Subject: New backing pump for our laboratory range

Hello,

Our customers run mass spectrometers, turbomolecular pumps and freeze dryers. We need a two-stage, oil-sealed rotary vane vacuum pump to stand behind them, and expect to sell 3,000 a year.

It should move at least 25 m³/h at its best and reach 0.005 mbar. Freeze dryers send water, so it must pass 500 g/h of vapour without spoiling its oil. If the power fails, oil must not be drawn into the customer's line. Between the inlet and the pumping chambers we accept no paint or zinc.

The pump lives under a bench: at most 660 mm long, 210 mm wide and 320 mm high, and no more than 50 kg, with a point for a hoist hook. Both connections face up and take standard KF25 clamps (ISO 2861: rim 40 mm, recess 26.2 mm). The exhaust line may build up 0.4 bar over atmosphere. Vibration should be kept off the floor, because the instruments stand close by.

Rooms are between 15 and 35 °C. The pump must start cold from a single-phase 230 V, 50 Hz socket and draw no more than 10 A when running.

Our service partners want to exchange the pumping unit as one piece, without setting clearances on site. They also want to change a leaking shaft seal without opening that unit.

The works cost should stay under 900 euros, packed.

We have a general machine shop with turning, milling, grinding, sheet metal work, welding and painting. Around us are foundries for iron and aluminium, die casters, forges, plastic and rubber moulders, extruders, powder metal and stamping firms, gear cutters, printing bureaus and the usual catalogue suppliers.

Please tell us what you would build, and where it falls short.

Regards,
Product management, laboratory vacuum

## Design

**Fitting 25 m³/h under a bench**

The speed and the three outside dimensions settle the layout. A motor beside the pump with a belt is out: a 158 mm motor cowl and a 154 mm housing make 312 mm, and I have 210. A motor on top is out too, since 158 mm on a pump that is already 242 mm high passes 320. So motor, coupling, pump and oil tank stand in one line.

A four-pole motor gives 1,440 rpm. A two-pole one would halve the stages, but the vane tips, at up to 55 mm radius, would run at 16.6 m/s instead of 8.3, with more wear and heat. The length allows the slower motor.

I choose a 95 mm bore with a rotor of 79.92 mm lying 7.5 mm above its centre, and two vanes. With the vanes level, the chamber below has a section of about 1,690 mm². Two of those per turn, over 110 mm, give 2 × 1,690 × 110 × 1,440 × 60 = 32 m³/h. The inlet port shuts a little before that point, so I count on 30 to 31. The brief's 25 then needs about 83% filling. A 75 mm bore in the same proportions would need stages 83 mm longer in all, and the pump would be 680 mm long.

The second stage is 28 mm long, a quarter of the first. It only handles gas that is already compressed. During roughing it can't swallow everything, so the first stage gets its own flap valve to the tank, like the exhaust valve of the second.

With the exhaust at 1.4 bar absolute, compressing air takes up to 140,000 Pa × 0.0086 m³/s / 2.72 = 440 W if it stays cool, or 520 W if it keeps its heat. Cold oil needs the rest, so I take a 750 W catalogue motor. It gives 5 Nm running and 12 Nm at the start through a start capacitor and relay.

**Holding 0.04 mm when hot**

The ultimate pressure depends on the gap where the rotor nearly touches the bore, 0.04 mm, on 0.06 mm of end play, and on the end room that lets the vanes warm and swell: 0.36 mm in the first stage, 0.12 mm in the second. The cheapest body would have the bores cut straight into an aluminium housing. But over 50 K, aluminium outgrows a steel rotor by 110 × 0.000011 × 50 = 0.06 mm, which doubles the end play. It would also tie every overhaul to the housing.

So the stages form a cartridge of grey iron: drive plate, first stator, middle plate, second stator, end plate. Tie screws and 5 mm dowels hold it together, and four studs hold it to the housing. Iron grows nearly as steel does. An iron housing and tank would be wrong, though: they hold about 2 litres of metal, and iron would add 9 kg and bring the pump to 53 kg. These two are aluminium.

The rotors are C45 steel and run directly in the iron plates. With 1.4 bar at the exhaust and vacuum at the inlet, the first rotor and its vanes see up to 0.14 × 95 × 110 = 1,460 N. Half of that on a 22 mm journal with 18.5 mm of bearing is 1.8 N/mm² at 1.7 m/s. Whether hot oil keeps a film under that is still to be worked out. Rolling bearings would add parts and cost. A tongue and slot join the rotors, so each follows its own bearings.

The vanes are phenolic laminate, 28 mm high. They travel 15 mm and keep 13 mm in the rotor at full reach. Springs through the rotor push each pair apart.

**Oil in, but no air and no flood**

Oil seals the gaps, and air dissolved in it would spoil 0.005 mbar. A small vane pump on the end of the second rotor feeds the bearings, and a 0.8 mm jet feeds the second stage. A groove in each journal of the first rotor is vented to the channel between the stages, so the oil gives up its air before it reaches the high vacuum.

At standstill the feed must shut. A plunger with a soft ring sits on it. Its spring is squeezed 3.3 mm at 1.8 N/mm, so it presses with 6 N, and the vacuum pulls the same way. Oil pressure lifts it, from an estimated 1.4 bar, which is still to be tested.

For water vapour, a hand knob admits air to the second stage after its inlet has closed, so that the vapour leaves before it condenses. A sprung ball stops backflow. Two turns of an M12 thread lift the valve 3.5 mm.

**A tank that cools and a housing that doesn't leak**

The tank is a pressure die casting in A380 with walls of 3.5 to 4 mm and twelve fins a side. At 3,000 a year the die is worth its price against gravity casting and more milling; the cost aim decides this. The motor adaptor follows the same route. The housing has thick sections with vacuum passages drilled through them, where the pores of pressure casting would leak. It is gravity die cast in A356.

The iron pieces are sand cast. The plates and stators share one outline, so their patterns and fixtures are alike. Faces are ground and bores honed.

The inlet flange is bare stainless. The outlet flange sees only exhaust, so cost makes it anodised aluminium. Paint is masked off the housing's bores and joints. Sheet parts are laser cut and, where needed, bent; side panels, knob and terminal box are moulded.

Steel box runners, 370 mm long, carry the pump on four bought rubber buffers in plastic cups. Motor, seals, sight glass, springs' guide pins, strainers, switch, hoist eye and screws are also bought.

**Setting the gap once, at the works**

1. Runners and feet go on the housing.
2. Each rotor is set in its stator on a 0.02 mm foil at the sealing arc. The tie screws are tightened, the foil is drawn out and the dowel holes are reamed through. Half the bearing play makes up the other 0.02 mm.
3. Oil pump, flaps and stops follow, and the cartridge slides onto the housing's studs.
4. Baffle, gasket and oil tank close the front, and the flanges, sight glass and plugs go into their ports.
5. The shaft seal goes in from the coupling side in its own carrier, then the air valve with its knob, the hoist eye, the hub, the spider and the motor on its adaptor.
6. Side panels, terminal box and wiring finish the pump, which is then filled and run in.

**Against the brief**

- Speed, 25 m³/h: to be tested; 30 to 31 m³/h is swept.
- 0.005 mbar and 500 g/h of vapour: to be tested. If the pressure is missed, the vanes' end room must shrink.
- Length 597 mm of 660, width 183 mm of 210 over the foot cups, height 302 mm of 320 over the hoist eye: met.
- Mass 44 kg of 50: met.
- Hoist point: met. An eye on the motor adaptor would be some 64 mm from the centre of mass. The pump would hang almost 25° askew, and nobody should have to steady 44 kg on a hook. So an M8 eye bolt to DIN 580, good for 140 kg pulled straight up, stands on the housing between inlet and air knob, 47 mm behind the tank joint. The masses put the centre 43 to 51 mm behind that joint, with the motor's own centre taken 100 to 125 mm from its flange. That is at most 4 mm off, some 165 mm below the hook, so the pump tilts by less than 2°. A 24 mm boss brings the eye's opening up to 274 mm, above the knob's 269, so that a hook can pass. With 10 mm of full thread, the aluminium sees 450 / (π × 8 × 10) = 1.8 N/mm².
- KF25, both facing up: met, with 40 mm rims and 26.2 mm recesses.
- Exhaust at 0.4 bar: the tank's end takes about 940 N, or 235 N per M6 screw. Tightness is to be tested.
- Oil after a power failure: feed and flaps close; to be tested, also with the air knob open, when air gets in past the ball. If oil reaches the inlet, the pump needs an inlet valve. There is no inlet valve, so the line will lose its vacuum, faster with the knob open. A customer who must hold it needs a valve of his own.
- No paint or zinc in the inlet path: met, with bare stainless, masked aluminium and bare iron.
- Vibration: rubber feet and a rubber coupling; to be tested.
- Running current 6.5 A of 10: met up to the rated 750 W. Whether cold oil and a loaded exhaust stay within that is to be measured. Cold start at 15 °C, and oil and motor heat in a 35 °C room: to be tested.
- Pumping unit exchanged as one, with no setting: met, since dowels keep the gaps. Oil and tank must come off first, and motor, hub and key too, because the key can't pass the 24 mm bore of the seal carrier.
- Shaft seal changed with the unit closed: met, once the oil is drained and motor, hub and key are off.
- 900 euros: not costed; quotes, packing included, are needed before release. The catalogue motor, the die castings, the shared iron outline and the aluminium outlet flange serve it.

Two more trade-offs remain. Corrosive gases need a trap, since iron and steel lie in the gas path; which gases your customers pump is still to be asked. The oil pump's end gaps are about 0.1 mm, which costs a grinding step on the rotor's end and a closely held vane.

design.py (build123d, millimetres) builds the pieces and their assembly, and ends with product, the parts list, where each made piece names the folder of its shop programs. Its other words: bodies: what moves as one, the first standing still; joins: how the copies of a body hold; joints: a tree, each at 0 in the pose drawn; after: joints that move first; holds_by: the pair that keeps a setting, or hand, or load; stops: copies that meet at the end of a range; followers: pushed along until they touch; springs: their two ends; cables: drawn only; order: each copy with the way it comes from, and how far; show: about six seconds of the product at work; along: threaded on before the wire is fixed; pushed: stays until it is moved on; limbs: a latch, tab or flap that bends as part of its piece; yearly: how many are made in a year; spec: the ratings, loads, sizes and flows of such a product; harnesses: wires and cables with their ends, holds and runs, cut to length; fills: oil, gas, sand, potting or vacuum in a vessel, not drawn; tolerances: datums, sizes and fits that matter, by piece. Part 1 of 3:

FILE: design.py
"""Two-stage oil-sealed rotary vane vacuum pump: 31 m3/h swept at 1440 rpm, KF25 ports.

Pieces on the shaft line are built with z along the shaft toward the oil box, y up and x toward the back.
"""
from collections import namedtuple
from itertools import pairwise
from math import acos, atan2, cos, hypot, radians, sin, sqrt, tan

from build123d import *


# Body; heights count from the shaft
AXIS = 128
HALF, TOP, BOTTOM, CORNER = 81, 114, -86, 6
FLANGE_LOW = BOTTOM + 1  # adaptor and oil box clear the runners
HOUSING_L, HOUSING_HALF = 100, 77
RECESS, BULKHEAD = 28, 16
PORT_X, INLET_Z, BALLAST_Z = 40, -58, -61
ADAPTOR_T, COLLAR_T = 22, 11
ADAPTOR_SCREWS = [(x, y) for x in (-71, 71) for y in (-58, 58)]
ADAPTOR_DOWELS = [(67, 77), (-67, 77)]
HOIST_Z, HOIST_D, HOIST_H, EYE_T, EYE_H = -47, 23, 24, 8, 36  # over the centre of mass; the boss lifts the eye's opening above the knob
PANEL_W, PANEL_T, PANEL_WALL, PANEL_SCREWS = 99, HALF - HOUSING_HALF, 2.2, (97, -73)

# Oil box
GASKET_T, BOX_L, BOX_HALF, BOX_WALL = 1, 202, 66, 3.5
BOX_AT = GASKET_T
BOX_TOP, BOX_BOTTOM = 113, -82
TRAY_LOW = 108
FLANGE_T, LUG_T, LUG_EDGE = 6.4, 14, 62
BOX_SCREWS = [(x, y) for x in (-71.5, 71.5) for y in (104, -77.5)]
LUG_CORES = {(s * x, y): d for s in (-1, 1) for x, y, d in ((72, 94, 7.5), (67, 110, 3.5), (71.5, -69.3, 5.5))}
FINS, FIN_TOP, FIN_PITCH, LAST_FIN_L = 12, 88, 14, 163
BOSS_Z, END_BOSS, PLUG_D, PLUG_L = 179, 8, 42, 11
GLASS_AT, DRAIN_AT = (0, 78), (0, -64)  # the window spans 1.1 to 1.6 l of oil, and the drain's sill is level with the floor
G34, G34_PITCH, G34_DRILL, PORT_L = 26.44, 1.814, 24.5, 12  # G3/4, ISO 228-1
SEAT_D, SEAT_DEPTH = 33, 1.9
KF_D, KF_RIM, KF_RECESS, KF_DEPTH, KF_NECK, KF_ANGLE = 40, 3, 26.2, 2.5, 28, 15  # KF25, ISO 2861
INLET_H, INLET_COLLAR, OUTLET_H, OUTLET_COLLAR, PORT_BORE, PORT_FLATS = 22, 7, 28, 12, 20, 36

# Runners and feet
RUNNER_L, RUNNER_W, RUNNER_H, RUNNER_WALL, RUNNER_R = 370, 35, 25, 2, 3
RUNNER_MID, RUNNER_Y, RUNNER_SCREWS, FOOT_SPAN = -76, 64, (-78, -38), 337
CUP_D, CUP_H, CUP_WALL, MOUNT_D, MOUNT_H = 55, 15, 2, 50, 15

# Pumping cartridge. Each stage is set with its rotor lying on a 0.02 foil at the sealing arc and the plates pressed onto the journals
# from that side; its tie screws are tightened, the foil is drawn out by the valve port, and the dowel holes are reamed through.
BORE, OFFSET, SEAL_GAP, END_PLAY = 95, 7.5, 0.04, 0.06  # the gap is the foil and half the bearings' play
ROTOR_D = BORE - 2 * OFFSET - 2 * SEAL_GAP
DRIVE_T, HV_L, MIDDLE_T, LV_L, END_T, PUMP_T, COVER_T = 22, 110, 35, 28, 18, 9, 3.8
HV_AT = DRIVE_T - RECESS
MIDDLE_AT = HV_AT + HV_L
LV_AT = MIDDLE_AT + MIDDLE_T
END_AT = LV_AT + LV_L
PUMP_AT = END_AT + END_T
COVER_AT = PUMP_AT + PUMP_T
HV_MID, LV_MID = HV_AT + HV_L / 2, LV_AT + LV_L / 2
STACK_HALF, DECK, KEEL = 56, 62, -73
STUDS, STUD_L, STUD_IN = [(-47, 55), (47, 55), (-37, -52), (37, -52)], 233, 11
TIES, TIE_SINK, HV_TIE_L, LV_TIE_L = [(-48, -40), (48, -40)], 6.5, 140, 55
DOWELS, DOWEL_TIGHT, DOWEL_FREE, DOWEL_IN = [(-44, 0), (44, 0)], 5.98, 6.03, 8  # 6 m6, pressed into the housing
PIN_D, END_PINS, MIDDLE_PINS = 5, [(-42.5, -46.5), (42.5, -46.5)], [(-50, 45), (29, -57)]  # the cartridge's own dowels
DRIVE_PIN, MIDDLE_PIN, END_PIN, PIN_SINK = 30, 45, 55, 0.5  # their lengths; housing, LV stator and stud washers shut them in
INLET_WAY, BALLAST_WAY, OIL_WAY, VENT_WAY = (37, 36), (-PORT_X, 38), (0, -62), (0, 49)
TRANSFER, TRANSFER_W = [(-19, VENT_WAY[1]), (27, VENT_WAY[1])], 14
JOINT_CORD, JOINT_W, JOINT_DEPTH = 1.5, 2, 1.15
JOINT = [(0, -OFFSET, 51), (*INLET_WAY, 13), (*TRANSFER[1], 9.5), (*TRANSFER[0], 9.5), (*BALLAST_WAY, 6.5), (0, -OFFSET, 51), (*OIL_WAY, 6)]
BEARING_D, JOURNAL_D, NECK_D = 22, 21.96, 20
SEAL_D, SEAL_T, SEAL_SEAT, SEAL_LEAD, SEAL_ROOM, SEAL_FEED = 32, 6, 6.2, 0.8, 28, -14.5
CARRIER_D, CARRIER_BORE, CARRIER_L, CARRIER_RIM, CARRIER_T, CARRIER_GROOVE = 38, 24, 14.5, 55, 4, 4.2
CARRIER_AT = 1 - RECESS - BULKHEAD
CARRIER_SCREWS = [(23.5 * cos(radians(a)), 23.5 * sin(radians(a))) for a in (90, 210, 330)]
DEGAS_LAND, DEGAS_W, VENT_IN = 3, 2, 5.5  # a groove in each HV journal lets its oil give off air to the interstage
HV_TAIL, LV_NOSE, TONGUE = 25.5, 9, 5
HV_CENTRES, LV_CENTRES = (3, 12), (3, 7)  # depths of the centre holes; those in slotted ends are wider than the slot
SLOT_W, SLOT_ROOT, VANE_T, VANE_H = 8, 11.5, 7.92, 28
VANE_PLAY = {HV_L: 0.36, LV_L: 0.12}  # room for the laminate to warm and swell
HV_SPRINGS, LV_SPRINGS, SPRING_HOLE, SPRING_SEAT, GUIDE_L = (-30, 30), (-7, 7), 5, 10, 55
VANE_ROOT = sqrt((BORE / 2 - VANE_T / 2) ** 2 - OFFSET**2) + VANE_T / 2 - VANE_H
OIL_ROTOR, OIL_BORE, OIL_OFFSET, OIL_DEPTH, OIL_SLOT, OIL_VANE_L, OIL_CONE = 19, 23, 1.95, 4.5, 4, 22.5, 2.5  # 1 l/min
OIL_VANE_T, OIL_VANE_H = OIL_SLOT - 0.08, OIL_DEPTH - 0.1
OIL_PORT = -3  # both ports lie under the level vane, so that it always parts them
DISTRIBUTOR_Y, JET_X, JET_D, SPILL_X, SPRING_VENT_X = -22, -40, 0.8, 19.5, 38
OIL_MESH, OIL_INTAKE, OIL_DELIVERY, COVER_SCREWS, COVER_SINK = 14, (-16, -22), (11.5, DISTRIBUTOR_Y), [(-12, 20), (10, -34)], 9
PLUNGER_D, PLUNGER_L, PLUNGER_NOSE, PLUNGER_AT, PLUNGER_SEAT, PLUNGER_LIFT, PLUNGER_PLUG = 10, 22, 6, 8.3, 9, 5.5, 10
PLUNGER_RING, PLUNGER_CORD = 3, 1.5
VALVE_X, VALVE_D, VALVE_SCREW_X, VALVE_SCREWS, HV_VALVE = -18, 12, -34, (-7, 7), 90
FLAP_T, FLAP_W, FLAP_L, FLAP_HEEL, STOP_T, STOP_FLAT, STOP_ANGLE = 2, 26, 32, 6, 1.5, 7, 15
FLAP_SHOULDER, FLAP_HOLE = 3.1, 5.8  # the flap's heel is squeezed by 20%
BAFFLE_L, BAFFLE_W, BAFFLE_H, BAFFLE_FOOT, BAFFLE_SKIRT, BAFFLE_T, BEND_R = 160, 82, 32, 20, 30, 1.5, 1.5
BAFFLE_X, BAFFLE_Z, BAFFLE_NOSE, BAFFLE_RELIEF = 38, 40, 1, 3
BAFFLE_SCREWS = (10, LV_MID - HV_AT - BAFFLE_Z)
BALL_D, BALL_SEAT, BALL_ROOM, BALL_DEPTH, BALL_LIFT = 6, 4, 7, 12.5, 2
BALL_UP = sqrt(BALL_D**2 - BALL_SEAT**2) / 2
CORD, GROOVE_W = 2.5, 3.4
SHAFT_RING, INLET_RING, SMALL_RING, PORT_RING, PLUG_RING, CARRIER_RING = 46, 24, 12, 27, 25.5, 34

# Springs: wire, outside, active coils, free length, fitted length
Spring = namedtuple("Spring", "wire outer active_coils free_length fitted_length")
VANE_SPRING = Spring(0.6, 4.5, 50, 70, 2 * (VANE_ROOT + SPRING_SEAT))
OIL_SPRING = Spring(0.8, 8, 6, 19, STACK_HALF - PLUNGER_PLUG - PLUNGER_AT - PLUNGER_L)  # feeds from 1.4 bar, spills from 1.7
CHECK_SPRING = Spring(0.3, BALL_SEAT + 0.6, 10, 10.5, BALL_DEPTH - 2 * BALL_UP)  # opens at 0.18 bar

# Gas ballast valve; depths count from the top of the housing
KNOB_D, KNOB_H, KNOB_GAP, KNOB_WALL, KNOB_RIBS, KNOB_SEAT = 44, 25, 2, 2.5, 8, 14
STEM_BORE, STEM_BORE_DEPTH, STEM_THREAD, STEM_SEAT, STEM_SEAT_D = 16, 25.5, 12, 54, 6
STEM_STOP, STEM_STOP_D, STEM_STOP_SINK, STEM_RING, STEM_AIR, STEM_TURNS = 16, 6, 15.5, 8.5, 50, 2
STEM_TIP, TIP_RING, TIP_CORD = 53, 4.5, 2  # the ring is squeezed by 20% when the stem's collar seats
STRAINER_SEAT, FILTER_FLOOR = 22, 53

# Motor and coupling
SPIGOT, MOTOR_PCD, SHAFT_D, SHAFT_L, KEY_W, KEY_DEPTH = 80, 100, 19, 40, 6, 3.5  # IEC 60072 frame 80, B14
MOTOR_AT = -HOUSING_L - ADAPTOR_T - COLLAR_T
MOTOR_SCREWS = [(MOTOR_PCD / 2 * cos(radians(a)), MOTOR_PCD / 2 * sin(radians(a))) for a in range(45, 360, 90)]
MOTOR_GRIP, MOTOR_L, SHIELD_L, FRAME_END, COWL_R = 15, 241, 25, -167, 79
HUB_D, HUB_L, HUB_GAP, JAW_H, ARM_W, KEY_L = 50, 25, 15, 13, 9, 18
MOTOR_HUB_AT = MOTOR_AT + SHAFT_L - HUB_L
PUMP_HUB_AT = MOTOR_HUB_AT + 2 * HUB_L + HUB_GAP
ROTOR_SHOULDER = PUMP_HUB_AT - HV_AT

# Terminal box, built upright about the middle of its underside
TB_AT, TB_UP, TB_L, TB_W, TB_H, TB_WALL, TB_DRAFT = -245, 94, 178, 124, 47, 2.5, 1
TB_SCREWS = [(x, y) for x in (-34, 34) for y in (-30, 30)]
LID_SCREWS = [(x, y) for x in (-44, 77) for y in (-56, 56)]
TB_WINDOW, BASE_GASKET_T, BASE_GAP = (52, 48), 1, 0.8
LID_L, LID_W, LID_EDGE, LID_CROWN, LID_SEAT, LID_SKIRT, LID_LIP = 183, 129, 4, 8.5, 2.5, 3, 1.4
LID_GASKET, LID_GAP = 3, 2  # the lid seats on the screw bosses
LID_UP = TB_H + LID_GAP
PAD_X, PAD_L, PAD_W, PAD_T, PAD_UP = 80, 22, 80, 3, 7
BLANK_AT, GLAND_AT, SWITCH_AT, SWITCH_CUT = (-73, 17.5), (58, 17.5), (-65, 25), (22, 30)
CAPACITOR_SCREWS = [(-19, 31), (19, 31)]
CAPACITOR_D, CAPACITOR_L, CAPACITOR_UP, CAPACITOR_IN, SWITCH_DEPTH, TAB_PITCH = 40, 70, 23, 27, 18, 11
BRACKET_T, BRACKET_W, BRACKET_TAIL, BRACKET_REACH, BRACKET_LEG, CLINCH_HOLE, STUD_HOLE = 1.5, 32, 27, 44, 37, 5.4, 8.5
BRACKET_NUTS = [(y, z - CAPACITOR_UP) for y, z in CAPACITOR_SCREWS]
FUSE_AT, FUSE_BOSS, FUSE_BLOCK_L, FUSE_BASE, FUSE_UP, FUSE_D, FUSE_L = (-16, -44), 12.5, 42, 4, 11, 6.3, 32
RELAY_AT, RELAY_EARS, RELAY_H, RELAY_EAR_T = (-62, -16), 36, 13, 4
RELAY_SCREWS = [(RELAY_AT[0] + s * RELAY_EARS / 2, RELAY_AT[1]) for s in (-1, 1)]
TERMINALS, TERMINAL_UP, EARTH_AT = {"U1": (-12, -15), "U2": (-12, 0), "Z1": (8, 0)}, 10, (8, 16)  # main, common and start

PITCH = {4: 0.7, 5: 0.8, 6: 1, 8: 1.25, 12: 1.75, G34: G34_PITCH}
TAP_DRILL = {4: 3.3, 5: 4.2, 6: 5, 8: 6.8, 12: 10.2, G34: G34_DRILL}
DRILL_POINT = 0.182  # of the diameter, at 140 degrees
LEAD = tan(radians(30))  # slope of lead-ins and centre holes
WAY = {"+X": (1, 0, 0), "-X": (-1, 0, 0), "+Y": (0, 1, 0), "-Y": (0, -1, 0), "+Z": (0, 0, 1), "-Z": (0, 0, -1)}
UP, DOWN = (Align.CENTER, Align.CENTER, Align.MIN), (Align.CENTER, Align.CENTER, Align.MAX)

# Hole tables: kind, the side that it is cut from, its places (a channel's path), diameter, depth
Cut = namedtuple("Cut", "kind way at d depth")


def on(z, *points):
    return [(x, y, z) for x, y in points]


def stack_cuts(length):
    return {"stud and tie holes": Cut("drill", "-Z", on(0, *STUDS, *TIES), 6.6, length)}


def plugged(name, way, mouth, depth):
    """A cross drilling that a set screw shuts."""
    return {name: Cut("drill", way, [mouth], TAP_DRILL[6], depth), f"{name} plug": Cut("thread", way, [mouth], 6, 8)}


def feed_cuts(z, up_to):
    return plugged("oil feed", "-Y", (0, KEEL, z), up_to - KEEL)


def vent_cuts(z):
    return plugged("degassing vent", "+Y", (0, DECK, z), DECK - NECK_D / 2)


def stator_cuts(length, valve, baffle):
    return {"chamber": Cut("hone", "+Z", on(length, (0, -OFFSET)), BORE, length),
            "front ring groove": Cut("joint", "-Z", on(0, (0, 0)), JOINT_W, JOINT_DEPTH),
            "rear ring groove": Cut("joint", "+Z", on(length, (0, 0)), JOINT_W, JOINT_DEPTH),
            "valve port": Cut("drill", "+Y", [(VALVE_X, DECK, valve)], VALVE_D, 31),
            "flap screws": Cut("tap", "+Y", [(VALVE_SCREW_X, DECK, valve + s) for s in VALVE_SCREWS], 4, 8),
            "baffle screw": Cut("tap", "+Y", [(BAFFLE_X, DECK, baffle)], 4, 11)}


DRIVE_CUTS = stack_cuts(DRIVE_T) | feed_cuts(DRIVE_T / 2, SEAL_FEED) | vent_cuts(DRIVE_T - VENT_IN) | {
    "bearing": Cut("hone", "+Z", on(DRIVE_T, (0, 0)), BEARING_D, DRIVE_T),
    "oil room": Cut("flat", "-Z", on(0, (0, 0)), SEAL_ROOM, 1.5),
    "oil room feed": Cut("drill", "-Z", on(0, (0, SEAL_FEED)), 3, DRIVE_T / 2),
    "tie counterbores": Cut("flat", "-Z", on(0, *TIES), 10.5, TIE_SINK),
    "housing dowels": Cut("ream", "-Z", on(0, *DOWELS), DOWEL_FREE, DOWEL_IN + 1),
    "dowel holes": Cut("pin", "-Z", on(0, *END_PINS), PIN_D, DRIVE_T),
    "inlet passage": Cut("drill", "+Z", on(DRIVE_T, INLET_WAY), PORT_BORE, DRIVE_T),
    "ballast passage": Cut("drill", "+Z", on(DRIVE_T, BALLAST_WAY), 4, DRIVE_T),
    "oil gallery": Cut("drill", "+Z", on(DRIVE_T, OIL_WAY), 4, DRIVE_T / 2),
    "vent gallery": Cut("drill", "+Z", on(DRIVE_T, VENT_WAY), 4, VENT_IN),
    "shaft ring groove": Cut("ring", "-Z", on(0, (0, 0)), SHAFT_RING, SEAT_DEPTH),
    "inlet ring groove": Cut("ring", "-Z", on(0, INLET_WAY), INLET_RING, SEAT_DEPTH),
    "ballast ring groove": Cut("ring", "-Z", on(0, BALLAST_WAY), SMALL_RING, SEAT_DEPTH)}
HV_CUTS = stator_cuts(HV_L, HV_VALVE, BAFFLE_Z + BAFFLE_SCREWS[0]) | {  # degassed oil runs down the discharge port to the sealing arc
    "inlet port": Cut("channel", "-Z", on(0, INLET_WAY, (27, 24)), PORT_BORE, 35),
    "discharge port": Cut("channel", "+Z", on(HV_L, TRANSFER[0], (TRANSFER[0][0], 33), (-32, 21)), TRANSFER_W, 35)}
for end, way, z, pins, reach in (("front", "-Z", 0, END_PINS, DRIVE_PIN - DRIVE_T), ("rear", "+Z", HV_L, MIDDLE_PINS, MIDDLE_PIN - MIDDLE_T)):
    HV_CUTS |= {f"{end} stud and tie holes": Cut("drill", way, on(z, *STUDS, *TIES), 6.6, HV_L / 2 + 1),
                f"{end} galleries": Cut("drill", way, on(z, BALLAST_WAY, OIL_WAY, VENT_WAY), 5.8, HV_L / 2 + 1),
                f"{end} dowel holes": Cut("pin", way, on(z, *pins), PIN_D, reach + PIN_SINK)}
MIDDLE_CUTS = feed_cuts(HV_TAIL - TONGUE / 2, -NECK_D / 2) | vent_cuts(VENT_IN) | {  # fed between its two journals
    "bearing": Cut("hone", "+Z", on(MIDDLE_T, (0, 0)), BEARING_D, MIDDLE_T),
    "stud holes": Cut("drill", "-Z", on(0, *STUDS), 6.6, MIDDLE_T),
    "tie holes": Cut("drill", "-Z", on(0, *TIES), TAP_DRILL[6], MIDDLE_T),
    "HV tie threads": Cut("thread", "-Z", on(0, *TIES), 6, 17),
    "LV tie threads": Cut("thread", "+Z", on(MIDDLE_T, *TIES), 6, 12),
    "HV dowel holes": Cut("pin", "+Z", on(MIDDLE_T, *MIDDLE_PINS), PIN_D, MIDDLE_T),
    "LV dowel holes": Cut("pin", "+Z", on(MIDDLE_T, *END_PINS), PIN_D, END_PIN + PIN_SINK - END_T - LV_L),
    "transfer channel": Cut("channel", "-Z", on(0, *TRANSFER), TRANSFER_W, 14),
    "transfer hole": Cut("drill", "-Z", on(0, TRANSFER[1]), TRANSFER_W, MIDDLE_T),
    "galleries": Cut("drill", "+Z", on(MIDDLE_T, BALLAST_WAY, OIL_WAY), BALL_SEAT, MIDDLE_T),
    "check valve room": Cut("flat", "+Z", on(MIDDLE_T, BALLAST_WAY), BALL_ROOM, BALL_DEPTH)}
LV_CUTS = stack_cuts(LV_L) | stator_cuts(LV_L, LV_L / 2, LV_L / 2) | {
    "dowel holes": Cut("pin", "+Z", on(LV_L, *END_PINS), PIN_D, LV_L),
    "inlet port": Cut("channel", "-Z", on(0, TRANSFER[1], (TRANSFER[1][0], 24)), TRANSFER_W, 10),
    "ballast port": Cut("channel", "-Z", on(0, BALLAST_WAY, (-36, 18)), 3, 3),
    "oil gallery": Cut("drill", "+Z", on(LV_L, OIL_WAY), 4, LV_L)}
# The oil pump lifts the distributor's plunger off the feed, and then past the spill hole; at rest, spring and vacuum both shut the feed.
DISTRIBUTOR_MOUTH = (STACK_HALF, DISTRIBUTOR_Y, END_T / 2)
END_CUTS = stack_cuts(END_T) | feed_cuts(8.5, 1 - SEAL_ROOM / 2) | plugged("jet feed", "-X", (-STACK_HALF, DISTRIBUTOR_Y, END_T / 2), STACK_HALF) | {
    "bearing": Cut("hone", "+Z", on(END_T, (0, 0)), BEARING_D, END_T),
    "seal seat": Cut("bore", "+Z", on(END_T, (0, 0)), SEAL_D, SEAL_SEAT),
    "seal lead-in": Cut("lead", "+Z", on(END_T, (0, 0)), SEAL_D, SEAL_LEAD),
    "oil room": Cut("flat", "+Z", on(END_T, (0, 0)), SEAL_ROOM, SEAL_SEAT + 2),
    "dowel holes": Cut("pin", "+Z", on(END_T, *END_PINS), PIN_D, END_T),
    "oil gallery": Cut("drill", "-Z", on(0, OIL_WAY), 4, END_T / 2),
    "oil jet": Cut("drill", "-Z", on(0, (JET_X, DISTRIBUTOR_Y)), JET_D, 7),
    "distributor bore": Cut("ream", "+X", [DISTRIBUTOR_MOUTH], PLUNGER_D, STACK_HALF - PLUNGER_SEAT),
    "distributor thread": Cut("tap", "+X", [DISTRIBUTOR_MOUTH], 12, PLUNGER_PLUG + 3),
    "distributor seat": Cut("drill", "+X", [(PLUNGER_SEAT, DISTRIBUTOR_Y, END_T / 2)], 4.2, PLUNGER_SEAT - 1),
    "delivery, spill and vent": Cut("drill", "+Z", on(END_T, OIL_DELIVERY, (SPILL_X, DISTRIBUTOR_Y), (SPRING_VENT_X, DISTRIBUTOR_Y)), TAP_DRILL[4], 6),
    "spill channel": Cut("channel", "+Z", on(END_T, (SPILL_X, DISTRIBUTOR_Y), (SPRING_VENT_X, DISTRIBUTOR_Y)), 5, 2),
    "cover screws": Cut("tap", "+Z", on(END_T, *COVER_SCREWS), 4, 9)}
PUMP_CUTS = {
    "screw holes": Cut("drill", "-Z", on(0, *COVER_SCREWS), 4.5, PUMP_T),
    "room for the cone": Cut("flat", "-Z", on(0, (0, 0)), BEARING_D + 3, OIL_CONE),
    "shaft hole": Cut("bore", "+Z", on(PUMP_T, (0, 0)), OIL_ROTOR, PUMP_T),
    "chamber": Cut("bore", "+Z", on(PUMP_T, (0, OIL_OFFSET)), OIL_BORE, OIL_DEPTH),
    "intake": Cut("flat", "+Z", on(PUMP_T, OIL_INTAKE), 11, 4),
    "strainer seat": Cut("flat", "+Z", on(PUMP_T, OIL_INTAKE), OIL_MESH - 0.04, 1),
    "suction channel": Cut("channel", "+Z", on(PUMP_T, (-8, OIL_PORT), (OIL_INTAKE[0], OIL_PORT), OIL_INTAKE), 4, 4),
    "delivery channel": Cut("channel", "+Z", on(PUMP_T, (8, OIL_PORT), (16, OIL_PORT), OIL_DELIVERY), 4, 4),
    "delivery hole": Cut("drill", "+Z", on(PUMP_T, OIL_DELIVERY), 4.5, PUMP_T)}
CARRIER_CUTS = {"screw holes": Cut("drill", "-Z", on(-CARRIER_T, *CARRIER_SCREWS), 4.5, CARRIER_T)}
HOUSING_CUTS = {
    "oil box screws": Cut("tap", "+Z", on(0, *BOX_SCREWS), 6, 16),
    "stack studs": Cut("tap", "+Z", on(-RECESS, *STUDS), 6, 13),
    "stack dowels": Cut("ream", "+Z", on(-RECESS, *DOWELS), DOWEL_TIGHT, DOWEL_IN),
    "carrier bore": Cut("bore", "+Z", on(-RECESS, (0, 0)), CARRIER_D, BULKHEAD),
    "carrier seat": Cut("mill", "-Z", on(CARRIER_AT - 4, (0, 0)), CARRIER_RIM + 1, 4),
    "carrier lead-in": Cut("lead", "-Z", on(CARRIER_AT, (0, 0)), CARRIER_D, 1.5),
    "carrier screws": Cut("tap", "-Z", on(CARRIER_AT - 1, *CARRIER_SCREWS), 4, 10.5),
    "inlet passage": Cut("drill", "+Z", on(-RECESS, INLET_WAY), PORT_BORE, -INLET_Z - RECESS),
    "ballast passage": Cut("drill", "+Z", on(-RECESS, BALLAST_WAY), 5, -BALLAST_Z - RECESS),
    "adaptor screws": Cut("tap", "-Z", on(-HOUSING_L, *ADAPTOR_SCREWS), 6, 15),
    "adaptor dowels": Cut("ream", "-Z", on(-HOUSING_L, *ADAPTOR_DOWELS), DOWEL_TIGHT, DOWEL_IN),
    "stop screw counterbore": Cut("flat", "-X", [(-HOUSING_HALF, TOP - STEM_STOP, BALLAST_Z)], 11, STEM_STOP_SINK),
    "stem stop screw": Cut("tap", "-X", [(STEM_STOP_SINK - HOUSING_HALF, TOP - STEM_STOP, BALLAST_Z)], STEM_STOP_D, 17),
    "ballast filter": Cut("tap", "-X", [(-FILTER_FLOOR, TOP - STEM_AIR, BALLAST_Z)], 5, 10),
    "ballast air vent": Cut("drill", "-X", [(-HOUSING_HALF, 0, BALLAST_Z)], 6.8, 14),
    "drain and set screw access": Cut("drill", "-Y", [(0, BOTTOM, PUMP_HUB_AT - HUB_L / 2)], 6.8, 14),
    "inlet bore": Cut("flat", "+Y", [(PORT_X, TOP, INLET_Z)], PORT_BORE, TOP - INLET_WAY[1] + 8),
    "strainer seat": Cut("flat", "+Y", [(PORT_X, TOP, INLET_Z)], G34_DRILL, STRAINER_SEAT),
    "inlet ring seat": Cut("flat", "+Y", [(PORT_X, TOP, INLET_Z)], SEAT_D, SEAT_DEPTH),
    "inlet thread": Cut("thread", "+Y", [(PORT_X, TOP, INLET_Z)], G34, PORT_L + 3),
    "ballast seat": Cut("drill", "+Y", [(-PORT_X, TOP - STEM_SEAT, BALLAST_Z)], STEM_SEAT_D, TOP - STEM_SEAT - BALLAST_WAY[1] + 2),
    "ballast chamber": Cut("drill", "+Y", [(-PORT_X, TOP, BALLAST_Z)], TAP_DRILL[STEM_THREAD], STEM_SEAT),
    "stem bore": Cut("bore", "+Y", [(-PORT_X, TOP, BALLAST_Z)], STEM_BORE, STEM_BORE_DEPTH),
    "knob spot face": Cut("flat", "+Y", [(-PORT_X, TOP, BALLAST_Z)], KNOB_D, 0.5),
    "stem lead-in": Cut("lead", "+Y", [(-PORT_X, TOP, BALLAST_Z)], STEM_BORE, 2),
    "stem thread": Cut("thread", "+Y", [(-PORT_X, TOP - STEM_BORE_DEPTH, BALLAST_Z)], STEM_THREAD, 20),
    "hoist eye": Cut("tap", "+Y", [(0, TOP + HOIST_H, HOIST_Z)], 8, 15),
    "runner screws": Cut("tap", "-Y", [(x, BOTTOM, z) for x in (-RUNNER_Y, RUNNER_Y) for z in RUNNER_SCREWS], 8, 16),
    "back panel screws": Cut("tap", "+X", [(HOUSING_HALF, y, -HOUSING_L / 2) for y in PANEL_SCREWS], 5, 10),
    "front panel screws": Cut("tap", "-X", [(-HOUSING_HALF, y, -HOUSING_L / 2) for y in PANEL_SCREWS], 5, 10)}
HOUSING_CUTS |= {f"{name} label recess": Cut("channel", "+Y", [(x - 5, TOP, -89), (x + 5, TOP, -89)], 10, 1) for name, x in (("arrow", 4), ("inlet", 45))}
ADAPTOR_CUTS = {
    "housing screws": Cut("drill", "+Z", on(0, *ADAPTOR_SCREWS), 6.6, ADAPTOR_T),
    "dowel holes": Cut("ream", "+Z", on(0, *ADAPTOR_DOWELS), DOWEL_FREE, DOWEL_IN + 1),
    "motor register": Cut("bore", "-Z", on(-ADAPTOR_T - COLLAR_T, (0, 0)), SPIGOT, 4),
    "motor screws": Cut("drill", "-Z", on(-ADAPTOR_T - COLLAR_T, *MOTOR_SCREWS), 6.6, MOTOR_GRIP)}
BOX_PORTS = {"+Y": [(x, TOP, BOSS_Z) for x in (-PORT_X, PORT_X)], "+Z": on(BOX_L + END_BOSS, GLASS_AT, DRAIN_AT)}
BOX_CUTS = {"screw holes": Cut("drill", "-Z", on(0, *BOX_SCREWS), 6.6, LUG_T)}
for side, way in (("top", "+Y"), ("end", "+Z")):
    BOX_CUTS |= {f"{side} ports": Cut("flat", way, BOX_PORTS[way], G34_DRILL, 18),
                 f"{side} ring seats": Cut("flat", way, BOX_PORTS[way], SEAT_D, SEAT_DEPTH),
                 f"{side} threads": Cut("thread", way, BOX_PORTS[way], G34, 18)}


def taut(circles, grow=0):
    """The face inside a line drawn taut, anticlockwise, round circles (x, y, radius)."""
    runs = []
    for (ax, ay, ar), (bx, by, br) in pairwise([(x, y, r + grow) for x, y, r in (*circles, circles[0])]):
        out = atan2(by - ay, bx - ax) - acos((ar - br) / hypot(bx - ax, by - ay))
        runs.append(((ax + ar * cos(out), ay + ar * sin(out)), (bx + br * cos(out), by + br * sin(out)), br))
    with BuildSketch() as outline:
        with BuildLine():
            for (start, end, r), (following, *_) in pairwise([*runs, runs[0]]):
                Line(start, end)
                RadiusArc(end, following, -r)
        make_face()
    return outline.sketch


def cut_holes(table):
    """Takes the features of a hole table out of the part being built."""
    for kind, way, at, d, depth in table.values():
        if kind == "joint":
            with BuildSketch(Plane(at[0])) as groove:
                add(taut(JOINT, d / 2))
                add(taut(JOINT, -d / 2), mode=Mode.SUBTRACT)
            extrude(groove.sketch, -depth, WAY[way], mode=Mode.SUBTRACT)
            continue
        with Locations(*[Plane(p, z_dir=WAY[way]) for p in at]):
            if kind == "ring":
                add(Pos(0, 0, -depth) * make_tube(d + 2 * GROOVE_W, d, depth), mode=Mode.SUBTRACT)
            elif kind == "lead":
                Cone(d / 2, d / 2 + depth * LEAD, depth, align=DOWN, mode=Mode.SUBTRACT)
            else:
                Cylinder(d / 2, depth, align=DOWN, mode=Mode.SUBTRACT)
            if kind == "tap":
                Cylinder(TAP_DRILL[d] / 2, depth + 3 * PITCH[d], align=DOWN, mode=Mode.SUBTRACT)
            if kind == "ream":
                d, depth = round(d - 0.2, 1), depth + 1
                Cylinder(d / 2, depth, align=DOWN, mode=Mode.SUBTRACT)
            if kind in ("drill", "ream", "pin"):
                with Locations((0, 0, -depth)):
                    Cone(0, d / 2, DRILL_POINT * d, align=DOWN, mode=Mode.SUBTRACT)
        if kind == "channel":
            for a, b in pairwise(map(Vector, at)):
                with Locations(Plane((a + b) / 2, b - a, WAY[way])):
                    Box((b - a).length, d, depth, align=DOWN, mode=Mode.SUBTRACT)


def slab(x0, x1, y0, y1, r):
    """A rounded rectangle by its edges, in the sketch being built."""
    with Locations(((x0 + x1) / 2, (y0 + y1) / 2)):
        RectangleRounded(abs(x1 - x0), y1 - y0, r)


def cone(d, height, draft, mode=Mode.ADD):
    """A drafted boss or core pin that rises from its root diameter."""
    Cone(d / 2, d / 2 - height * tan(radians(draft)), height, align=UP, mode=mode)


def turned(profile, grooves=()):
    """A round body from its outside (radius, z), less its grooves (diameter, from, to)."""
    with BuildPart() as body:
        with BuildSketch(Plane.XZ):
            Polygon((0, profile[0][1]), *profile, (0, profile[-1][1]), align=None)
            for d, z0, z1 in grooves:
                with Locations((d / 2, z0)):
                    Rectangle(d, z1 - z0, align=Align.MIN, mode=Mode.SUBTRACT)
        revolve()
    return body.part


def edges_at(part, z):
    return part.edges().filter_by(Plane.XY).filter_by_position(Axis.Z, z - 0.01, z + 0.01)


def hexagon(flats, z, height, mode=Mode.ADD):
    with BuildSketch(Plane.XY.offset(z)) as outline:
        RegularPolygon(flats / 2, 6, major_radius=False)
    extrude(outline.sketch, height, mode=mode)


# ---------------------------------------------------------------- body

def housing_rooms():
    """The cast hollows of the housing: the coupling room with its pads, and the oil recess"""
    floor = -RECESS - BULKHEAD
    with BuildPart() as rooms:
        with BuildSketch(Plane.XY.offset(-HOUSING_L - 2)):
            slab(-69, 69, BOTTOM + 10, TOP - 9, 8)
        extrude(amount=HOUSING_L + 2 + floor, taper=2)
        pads = [(19, 80, 18, TOP, 34), (-80, -26, 24, TOP, 34), (-80, 80, 88, TOP + 9, 16)]
        for s in (-1, 1):
            pads += [(s * 57, s * 90, 46, 87, 60), (s * 54, s * 90, BOTTOM - 9, -46, 60), (s * 30, s * 80, BOTTOM, -38, 8)]
        for *edges, height in pads:
            with BuildSketch(Plane.XY.offset(floor)):
                slab(*edges, 6)
            extrude(amount=-height, taper=2, mode=Mode.SUBTRACT)
        fillet(rooms.faces().sort_by(Axis.Z)[-1].edges(), 2)
        with BuildSketch(Plane.XY.offset(2)):
            slab(BOX_WALL - BOX_HALF, BOX_HALF - BOX_WALL, BOX_BOTTOM + BOX_WALL, TOP - 9, 12)
        extrude(amount=-RECESS, taper=2)
        fillet(rooms.edges().filter_by_position(Axis.Z, 1 - RECESS, 3 - RECESS), 2)
    return rooms.part


def side_pocket(way):
    """Cores out the block beside a port, behind the side panel"""
    floor, low = {"+X": (59, 28), "-X": (FILTER_FLOOR, 34)}[way]
    with BuildPart() as pocket:
        with BuildSketch(Plane(Vector(WAY[way]) * floor + (0, (low + 88) / 2, -55), WAY["+Y"], WAY[way])):
            RectangleRounded(88 - low, 38, 6)
        extrude(amount=60, taper=-2)
        fillet(pocket.faces().sort_by(Axis((0, 0, 0), WAY[way]))[0].edges(), 3)
    return pocket.part


STACK_SEAT = (-STACK_HALF - 3, STACK_HALF + 3, KEEL - 2, DECK + 4, 10)


def make_housing():
    with BuildPart() as part:
        with Locations((0, (TOP + BOTTOM) / 2)):
            Box(2 * HOUSING_HALF, TOP - BOTTOM, HOUSING_L, align=DOWN)
        add([housing_rooms(), side_pocket("+X"), side_pocket("-X")], mode=Mode.SUBTRACT)
        with BuildSketch():
            slab(*STACK_SEAT)
        extrude(amount=-RECESS, mode=Mode.SUBTRACT)
        with Locations(Plane((0, TOP, HOIST_Z), z_dir=WAY["+Y"])):
            cone(HOIST_D, HOIST_H, 1.5)
        cut_holes(HOUSING_CUTS)
    return part.part


CARRIER_PROFILE = [(CARRIER_D / 2 - 0.5, CARRIER_L), (CARRIER_D / 2 - 0.02, CARRIER_L - 0.8), (CARRIER_D / 2 - 0.02, 0), (CARRIER_RIM / 2, 0), (CARRIER_RIM / 2, -CARRIER_T)]
CARRIER_GROOVES = [(CARRIER_RING, CARRIER_GROOVE - GROOVE_W / 2, CARRIER_GROOVE + GROOVE_W / 2)]


def make_seal_carrier():
    """Comes out with the shaft seal on the coupling side"""
    with BuildPart() as part:
        add(turned(CARRIER_PROFILE, CARRIER_GROOVES))
        with Locations((0, 0, CARRIER_L)):
            CounterBoreHole(CARRIER_BORE / 2, SEAL_D / 2, SEAL_SEAT)
            Cone(SEAL_D / 2, SEAL_D / 2 + SEAL_LEAD * LEAD, SEAL_LEAD, align=DOWN, mode=Mode.SUBTRACT)
        cut_holes(CARRIER_CUTS)
    return part.part


def adaptor_casting(stock=0):
    web, face = MOTOR_GRIP - COLLAR_T, Plane.XY.offset(-ADAPTOR_T)
    with BuildPart() as part:
        with BuildSketch(Plane.XY.offset(stock)):
            slab(-HALF, HALF, FLANGE_LOW, TOP, CORNER)
        extrude(amount=-ADAPTOR_T - stock, taper=1)
        fillet(part.faces().sort_by(Axis.Z)[0].edges(), 1.5)
        with BuildSketch(Plane.XY.offset(stock)) as hollow:
            with Locations((0, (TOP + BOTTOM) / 2)):
                Rectangle(2 * (HALF - web), TOP - BOTTOM - 2 * web)
            with Locations(*[(x + (8 if x > 0 else -8), y) for x, y in ADAPTOR_SCREWS]):
                SlotOverall(29, 13, mode=Mode.SUBTRACT)
            fillet(hollow.vertices().filter_by(lambda v: abs(v.X) > HALF - 5), 2)
        extrude(amount=web - ADAPTOR_T - stock, taper=2, mode=Mode.SUBTRACT)
        fillet(edges_at(part, web - ADAPTOR_T), 1)
        with Locations(*on(web - ADAPTOR_T, *ADAPTOR_DOWELS)):
            cone(12, ADAPTOR_T - web + stock, 2)
        with Locations(*on(-ADAPTOR_T, *ADAPTOR_DOWELS)):
            cone(5.5, 7.5, 3, Mode.SUBTRACT)
        with BuildSketch(face):
            Circle(SPIGOT / 2 + 4.5)
        extrude(amount=-COLLAR_T - stock, taper=2)
        with BuildSketch(face):
            with Locations(*MOTOR_SCREWS):
                Circle(8)
        extrude(amount=-COLLAR_T - stock, taper=2)
        with BuildSketch(face):
            with PolarLocations(54, 12):
                RectangleRounded(24, 4, 1.5)
        extrude(amount=-COLLAR_T - stock, taper=2)
        with Locations(Pos(0, 0, -ADAPTOR_T - COLLAR_T - stock)):
            cone(SPIGOT - 1.5, MOTOR_GRIP + 1, 2, Mode.SUBTRACT)
    return part.part


def make_adaptor():
    with BuildPart() as part:
        add(adaptor_casting())
        cut_holes(ADAPTOR_CUTS)
    return part.part


def box_room(stock=0):
    with BuildPart() as room:
        for z, inset, top in ((-stock, BOX_WALL, BOX_TOP - 0.5), (BOX_L - BOX_WALL, BOX_WALL + 2.5, TRAY_LOW)):
            with BuildSketch(Plane.XY.offset(z)):
                slab(inset - BOX_HALF, BOX_HALF - inset, BOX_BOTTOM + inset, top - BOX_WALL, 3)
        loft(ruled=True)
        fillet(room.faces().sort_by(Axis.Z)[-1].edges(), 1)
    return room.part


def box_casting(stock=0):
    root = BOX_HALF - 3
    with BuildPart() as part:
        for k in range(FINS):
            y, length = FIN_TOP - k * FIN_PITCH, LAST_FIN_L if k == FINS - 1 else BOX_L
            with BuildPart():
                with BuildSketch():
                    Polygon((0, y - 2.2), (root, y - 2.2), (HALF, y - 1.2), (HALF, y + 1.2), (root, y + (2.2 if k else 5)), (0, y + 2.2), align=None)
                    mirror(about=Plane.YZ)
                extrude(amount=length)
                with BuildSketch(Plane.XZ):
                    slab(-HALF, HALF, FLANGE_T - 1, length, 5)
                extrude(amount=TOP, both=True, mode=Mode.INTERSECT)
        with BuildPart() as tank:
            with BuildSketch(), Locations((0, (BOX_TOP + BOX_BOTTOM) / 2)):
                Rectangle(2 * BOX_HALF, BOX_TOP - BOX_BOTTOM)
            extrude(amount=BOX_L, taper=0.55)
            fillet(tank.edges().sort_by(SortBy.LENGTH)[-4:], 4)
            with BuildSketch(Plane((0, TRAY_LOW, BOX_L - BOX_WALL), (-1, 0, 0), (0, BOX_L, BOX_TOP - TRAY_LOW))):
                slab(6 - BOX_HALF, BOX_HALF - 6, LUG_T + BOX_WALL - BOX_L, -1, 4)
            extrude(amount=12, taper=-4, mode=Mode.SUBTRACT)
        fin_roots = part.edges().filter_by(lambda e: e.length > BOX_L / 2 and root < abs(e.center().X) < BOX_HALF)
        fillet(fin_roots.filter_by_position(Axis.Y, BOX_BOTTOM + 9, FIN_TOP + 9), 1)
        with BuildSketch(Plane.XY.offset(-stock)):
            slab(-HOUSING_HALF, HOUSING_HALF, FLANGE_LOW, TOP, CORNER)
        extrude(amount=FLANGE_T + stock)
        with BuildSketch(Plane.XY.offset(-stock)):
            slab(-HALF, HALF, FLANGE_LOW, TOP, CORNER)
            Rectangle(2 * LUG_EDGE, 3 * TOP, mode=Mode.SUBTRACT)
            with Locations((0, FIN_TOP - (FINS - 1) * FIN_PITCH / 2)):
                Rectangle(2 * HALF, (FINS - 1) * FIN_PITCH, mode=Mode.SUBTRACT)
        extrude(amount=LUG_T + stock)
        with Locations(*[Plane((x, TRAY_LOW - 2, z), z_dir=WAY["+Y"]) for x, _, z in BOX_PORTS["+Y"]]):
            cone(44, TOP - TRAY_LOW + 2 + stock, 4)
        with Locations(*on(BOX_L, GLASS_AT, DRAIN_AT)):
            cone(39, END_BOSS + stock, 4)
        with Locations(*[Plane((x, BOX_BOTTOM + 2, BOSS_Z), z_dir=WAY["-Y"]) for x in (-55, 55)]):
            cone(8, 5, 15)
        add(box_room(stock), mode=Mode.SUBTRACT)
        for centre, d in LUG_CORES.items():
            with Locations((*centre, -stock)):
                cone(d, 10 + stock, 3, Mode.SUBTRACT)
    return part.part


def make_oil_box():
    with BuildPart() as part:
        add(box_casting())
        cut_holes(BOX_CUTS)
    return part.part


def make_gasket():
    with BuildPart() as part:
        with BuildSketch():
            slab(1 - HALF, HALF - 1, FLANGE_LOW, TOP, CORNER)
            with Locations((0, (BOX_TOP + BOX_BOTTOM) / 2)):
                RectangleRounded(2 * (BOX_HALF - BOX_WALL), BOX_TOP - BOX_BOTTOM - 2 * BOX_WALL - 1, 4, mode=Mode.SUBTRACT)
            with Locations(*BOX_SCREWS):
                Circle(3.5, mode=Mode.SUBTRACT)
        extrude(amount=GASKET_T)
    return part.part


def panel_body(wall=0):
    """The panel's skin, or with a wall the hollow behind it; its top edge rolls in."""
    with BuildPart() as body:
        with BuildSketch():
            with Locations((0, (TOP + BOTTOM + 0.5) / 2)):
                Rectangle(PANEL_W - 2 * wall, TOP - BOTTOM - 0.5 - 2 * wall)
        extrude(amount=PANEL_T - wall, taper=1)
        fillet(body.faces().sort_by(Axis.Z)[-1].edges().sort_by(Axis.Y)[-1], 3.5 - wall)
    return body.part


def make_side_panel():
    with BuildPart() as part:
        add(panel_body())
        add(panel_body(PANEL_WALL), mode=Mode.SUBTRACT)
        with Locations(*[(0, y) for y in PANEL_SCREWS]):
            Cylinder(5.5, PANEL_T, align=UP)
            Cylinder(3.25, PANEL_T, align=UP, mode=Mode.SUBTRACT)
    return part.part


def make_runner():
    with BuildPart() as part:
        with BuildSketch(Plane.YZ):
            RectangleRounded(RUNNER_W, RUNNER_H, RUNNER_R)
            offset(amount=-RUNNER_WALL, mode=Mode.SUBTRACT)
        extrude(amount=RUNNER_L / 2, both=True)
        with BuildSketch(Plane.XZ):
            Trapezoid(RUNNER_L, RUNNER_H, 45)
        extrude(amount=RUNNER_W, both=True, mode=Mode.INTERSECT)
        with Locations((-FOOT_SPAN / 2, 0), (FOOT_SPAN / 2, 0)):
            Hole(4.5)
        with Locations(*[(x - RUNNER_MID, 0) for x in RUNNER_SCREWS]):
            Hole(4.5)
            Cylinder(8, RUNNER_H, align=DOWN, mode=Mode.SUBTRACT)
    return part.part


def make_foot_cup():
    with BuildPart() as part:
        cone(CUP_D - 1, CUP_H, -2)
        fillet(part.edges().sort_by(Axis.Z)[0], 2.5)
        with Locations((0, 0, CUP_WALL)):
            cone(MOUNT_D - 1.4, CUP_H, -1.5, Mode.SUBTRACT)
        fillet(edges_at(part, CUP_WALL), 0.6)
    return part.part


# ---------------------------------------------------------------- ports and ballast

def flange_profile(height, collar):
    """Radius and height round the outside of a KF25 to G3/4 adaptor; its collar seats at 0."""
    r, rim, back = G34 / 2, height - KF_RIM, (KF_D - KF_NECK) / 2 * tan(radians(KF_ANGLE))
    return [(r - 1.4, -PORT_L), (r, 1.4 - PORT_L), (r, -3), (r - 1.4, -3), (r - 1.4, 0), (KF_D / 2, 0), (KF_D / 2, collar),
            (KF_NECK / 2, collar), (KF_NECK / 2, rim - back), (KF_D / 2, rim), (KF_D / 2, height)]


def make_flange(height, collar):
    with BuildPart() as part:
        with BuildSketch(Plane.XZ):
            Polygon((0, -PORT_L), *flange_profile(height, collar), (0, height), align=None)
        revolve()
        with Locations((0, 0, height)):
            CounterBoreHole(PORT_BORE / 2, KF_RECESS / 2, KF_DEPTH)
        with GridLocations(0, PORT_FLATS + 10, 1, 2):
            Box(KF_D, 10, collar, align=UP, mode=Mode.SUBTRACT)
    return part.part


def make_inlet_flange():
    return make_flange(INLET_H, INLET_COLLAR)


def make_outlet_flange():
    return make_flange(OUTLET_H, OUTLET_COLLAR)


def make_oil_plug():
    with BuildPart() as part:
        cone(PLUG_D, 3, 1)
        with BuildSketch(Plane.XY.offset(3)):
            RectangleRounded(3.5, 34, 1.2)
        extrude(amount=9, taper=2)
        fillet(edges_at(part, 3), 0.8)
        Cylinder(G34 / 2, PLUG_L, align=DOWN)
        with Locations((0, 0, -PLUG_L)):
            cone(19.5, PLUG_L, 1.5, Mode.SUBTRACT)
        fillet(edges_at(part, 0).sort_by(SortBy.LENGTH)[0], 0.8)
    return part.part


def make_ballast_knob():
    roof = KNOB_H - KNOB_WALL
    with BuildPart() as part:
        cone(KNOB_D - 2.5, KNOB_H, 1.5)
        fillet(part.edges().sort_by(Axis.Z)[-1], 2.5)
        with BuildSketch():
            with PolarLocations(KNOB_D / 2 - 1.5, KNOB_RIBS):
                RectangleRounded(3, 9, 1)
        extrude(amount=KNOB_H - 3, taper=1)
        cone(KNOB_D - 2.5 - 2 * KNOB_WALL, roof, 1.5, Mode.SUBTRACT)
        with Locations(Plane((0, 0, roof), z_dir=WAY["-Z"])):
            cone(STEM_THREAD + 5.5, KNOB_SEAT, 1)
            fillet(edges_at(part, roof), 0.7)
            Cylinder(STEM_THREAD / 2, KNOB_SEAT, align=UP, mode=Mode.SUBTRACT)
        with Locations(Plane((0, 0, KNOB_H), z_dir=WAY["-Z"])):
            cone(30, 0.5, 30, Mode.SUBTRACT)
    return part.part


STEM_TOP = KNOB_GAP + KNOB_H - KNOB_WALL
STEM_NECK = -STEM_STOP - STEM_STOP_D / 2 - STEM_TURNS * PITCH[STEM_THREAD]
STEM_PROFILE = [(STEM_SEAT_D / 2 - 0.5, -STEM_TIP - 3.2), (STEM_SEAT_D / 2 - 0.15, -STEM_TIP - 2.6), (STEM_SEAT_D / 2 - 0.15, -STEM_TIP),
                (4.25, -STEM_TIP), (4.25, -41), (4.6, -41), (STEM_THREAD / 2, -39.6), (STEM_THREAD / 2, -STEM_BORE_DEPTH),
                (STEM_BORE / 2 - 0.6, -STEM_BORE_DEPTH), (STEM_BORE / 2 - 0.1, 0.5 - STEM_BORE_DEPTH),
                (STEM_BORE / 2 - 0.1, STEM_TOP - KNOB_SEAT), (STEM_THREAD / 2, STEM_TOP - KNOB_SEAT), (STEM_THREAD / 2, STEM_TOP - 1), (STEM_THREAD / 2 - 0.5, STEM_TOP)]
STEM_GROOVES = {"thread relief": (9.4, -STEM_BORE_DEPTH - 4, -STEM_BORE_DEPTH), "stop neck": (10, STEM_NECK, STEM_STOP_D / 2 + 0.5 - STEM_STOP),
                "O-ring groove": (SMALL_RING, -STEM_RING - GROOVE_W / 2, GROOVE_W / 2 - STEM_RING), "seat ring groove": (TIP_RING, -STEM_TIP - TIP_CORD, -STEM_TIP)}


def make_ballast_stem():
    return turned(STEM_PROFILE, STEM_GROOVES.values())


# ---------------------------------------------------------------- pumping cartridge

def stack_outline(top=DECK + 3):
    """Square above; below it follows the bore, with a keel for the oil gallery and an ear each side."""
    with BuildSketch() as outline:
        with Locations((0, (top + TIES[0][1]) / 2)):
            Rectangle(2 * STACK_HALF, top - TIES[0][1])
        fillet(outline.vertices().group_by(Axis.Y)[-1], 3)
        add(taut([(0, -OFFSET, STACK_HALF - 0.5), (0, DECK - 10, 5), (0, -OFFSET, STACK_HALF - 0.5), (*OIL_WAY, OIL_WAY[1] - KEEL)]))
        for x, y in TIES:
            SlotCenterPoint((39.5 if x > 0 else -39.5, -48), (x, y), 2 * (STACK_HALF - abs(x)))
        fillet([outline.vertices().sort_by_distance((x, -59, 0))[0] for x in (-23, 23)], 5)
    return outline.sketch


def pump_outline():
    with BuildSketch() as outline:
        slab(-28, 28, -43, 29, 10)
    return outline.sketch

def iron_blank(outline, length, stock=0):
    """A sand casting, parted at half its length and drafted both ways."""
    middle = Plane.XY.offset(length / 2)
    with BuildPart() as blank:
        extrude(middle * outline, length / 2 + stock, taper=1.1)
        mirror(about=middle)
    return blank.part


def make_stack_casting(length, table):
    with BuildPart() as part:
        add(iron_blank(stack_outline(), length))
        split(bisect_by=Plane.ZX.offset(DECK), keep=Keep.BOTTOM)
        cut_holes(table)
    return part.part


def make_drive_plate():
    return make_stack_casting(DRIVE_T, DRIVE_CUTS)


def make_middle_plate():
    return make_stack_casting(MIDDLE_T, MIDDLE_CUTS)


def make_end_plate():
    return make_stack_casting(END_T, END_CUTS)


def make_hv_stator():
    return make_stack_casting(HV_L, HV_CUTS)


def make_lv_stator():
    return make_stack_casting(LV_L, LV_CUTS)


def make_oil_pump_body():
    """Centres itself on the shaft, and shuts the tail seal into its seat."""
    with BuildPart() as part:
        add(iron_blank(pump_outline(), PUMP_T))
        cut_holes(PUMP_CUTS)
    return part.part


def cover_blank():
    with BuildSketch() as blank:
        add(pump_outline())
        with Locations(OIL_INTAKE):
            Circle(5.5, mode=Mode.SUBTRACT)
    return blank.sketch


def make_oil_pump_cover():
    with BuildPart() as part:
        extrude(cover_blank(), COVER_T)
        with Locations(*on(COVER_T, *COVER_SCREWS)):
            CounterSinkHole(2.25, COVER_SINK / 2, counter_sink_angle=90)
    return part.part


PLUNGER_R = (PLUNGER_D - 0.03) / 2
PLUNGER_PROFILE = [(1.7, -2.5), (1.95, -2.1), (1.95, 0), (3.5, 0), (3.5, PLUNGER_NOSE), (PLUNGER_R - 0.3, PLUNGER_NOSE), (PLUNGER_R, PLUNGER_NOSE + 0.3), (PLUNGER_R, PLUNGER_L)]
PLUNGER_GROOVES = [(PLUNGER_RING, -PLUNGER_CORD, 0)]


def make_distributor_plunger():
    return turned(PLUNGER_PROFILE, PLUNGER_GROOVES)


def drum_profile(length):
    a, b = END_PLAY / 2, length - END_PLAY / 2
    return [(JOURNAL_D / 2, a), (ROTOR_D / 2, a), (ROTOR_D / 2, b), (JOURNAL_D / 2, b)]


HV_ENDS = (ROTOR_SHOULDER - HUB_L, HV_L + HV_TAIL)
OIL_SLOT_FLOOR = LV_L + END_T + PUMP_T - OIL_DEPTH - 0.1
LV_ENDS, LV_CONE = (-LV_NOSE - TONGUE, LV_L + END_T + PUMP_T - 0.1), LV_L + END_T - 0.4
# Cones lead both seals' lips up from 19 mm (DIN 3760); tongue and slot are necked clear of the bearing.
HV_PROFILE = [(SHAFT_D / 2 - 0.8, HV_ENDS[0]), (SHAFT_D / 2 - 0.01, HV_ENDS[0] + 0.8), (SHAFT_D / 2 - 0.01, ROTOR_SHOULDER), (JOURNAL_D / 2, ROTOR_SHOULDER + 4), *drum_profile(HV_L),
              (JOURNAL_D / 2, HV_ENDS[1] - TONGUE), (NECK_D / 2, HV_ENDS[1] - TONGUE + 1), (NECK_D / 2, HV_ENDS[1])]
LV_PROFILE = [(NECK_D / 2, LV_ENDS[0]), (NECK_D / 2, -LV_NOSE - 1), (JOURNAL_D / 2, -LV_NOSE), *drum_profile(LV_L),
              (JOURNAL_D / 2, LV_CONE), (OIL_ROTOR / 2 - 0.03, LV_CONE + OIL_CONE + 0.1), (OIL_ROTOR / 2 - 0.03, LV_ENDS[1])]
HV_GROOVES = [(NECK_D, z, z + DEGAS_W) for z in (-DEGAS_LAND - DEGAS_W, HV_L + DEGAS_LAND)]


def slotted_rotor(profile, length, springs, centres, grooves=()):
    with BuildPart() as rotor:
        add(turned(profile, grooves))
        for (_, z), way, depth in zip((profile[0], profile[-1]), ("+Z", "-Z"), centres):
            with Locations(Plane((0, 0, z), z_dir=WAY[way])):
                Cone(depth * LEAD, 0, depth, align=UP, mode=Mode.SUBTRACT)
        with GridLocations(2 * SLOT_ROOT + BORE, 0, 2, 1):
            Box(BORE, SLOT_W, length, align=UP, mode=Mode.SUBTRACT)
        with Locations(*[Plane((0, 0, length / 2 + s), z_dir=WAY["+X"]) for s in springs]):
            Hole(SPRING_HOLE / 2)
    return rotor.part


def keyway(z):
    """DIN 6885 A, 6 x 6, on top of the shaft being built."""
    with BuildSketch(Plane((0, SHAFT_D / 2 - KEY_DEPTH, z), WAY["+Z"], WAY["+Y"])) as outline:
        SlotOverall(KEY_L, KEY_W)
    extrude(outline.sketch, KEY_W, mode=Mode.SUBTRACT)


def make_hv_rotor():
    with BuildPart() as part:
        add(slotted_rotor(HV_PROFILE, HV_L, HV_SPRINGS, HV_CENTRES, HV_GROOVES))
        keyway(ROTOR_SHOULDER - HUB_L / 2)
        with Locations((0, 0, HV_ENDS[1])):
            Box(BEARING_D, SLOT_W, TONGUE, align=DOWN, mode=Mode.SUBTRACT)
    return part.part


def make_lv_rotor():
    with BuildPart() as part:
        add(slotted_rotor(LV_PROFILE, LV_L, LV_SPRINGS, LV_CENTRES))
        with Locations((0, 0, LV_ENDS[0])), GridLocations(0, VANE_T + SLOT_W, 1, 2):
            Box(BEARING_D, SLOT_W, TONGUE, align=UP, mode=Mode.SUBTRACT)
        with Locations((0, 0, OIL_SLOT_FLOOR)):
            Box(BEARING_D, OIL_SLOT, END_T, align=UP, mode=Mode.SUBTRACT)
    return part.part


def make_vane(length, springs):
    """It stands on its root, with its length along x."""
    with BuildPart() as part:
        with BuildSketch(Plane.YZ):
            SlotOverall(2 * VANE_H, VANE_T, rotation=90)
            split(bisect_by=Plane.ZX)
        extrude(amount=(length - VANE_PLAY[length]) / 2, both=True)
        with Locations(*[(s, 0) for s in springs]):
            Cylinder(SPRING_HOLE / 2, SPRING_SEAT, align=UP, mode=Mode.SUBTRACT)
    return part.part


def make_hv_vane():
    return make_vane(HV_L, HV_SPRINGS)


def make_lv_vane():
    return make_vane(LV_L, LV_SPRINGS)


def make_oil_vane():
    with BuildPart() as part:
        with BuildSketch():
            SlotOverall(OIL_VANE_L, OIL_VANE_T)
        extrude(amount=OIL_VANE_H)
    return part.part
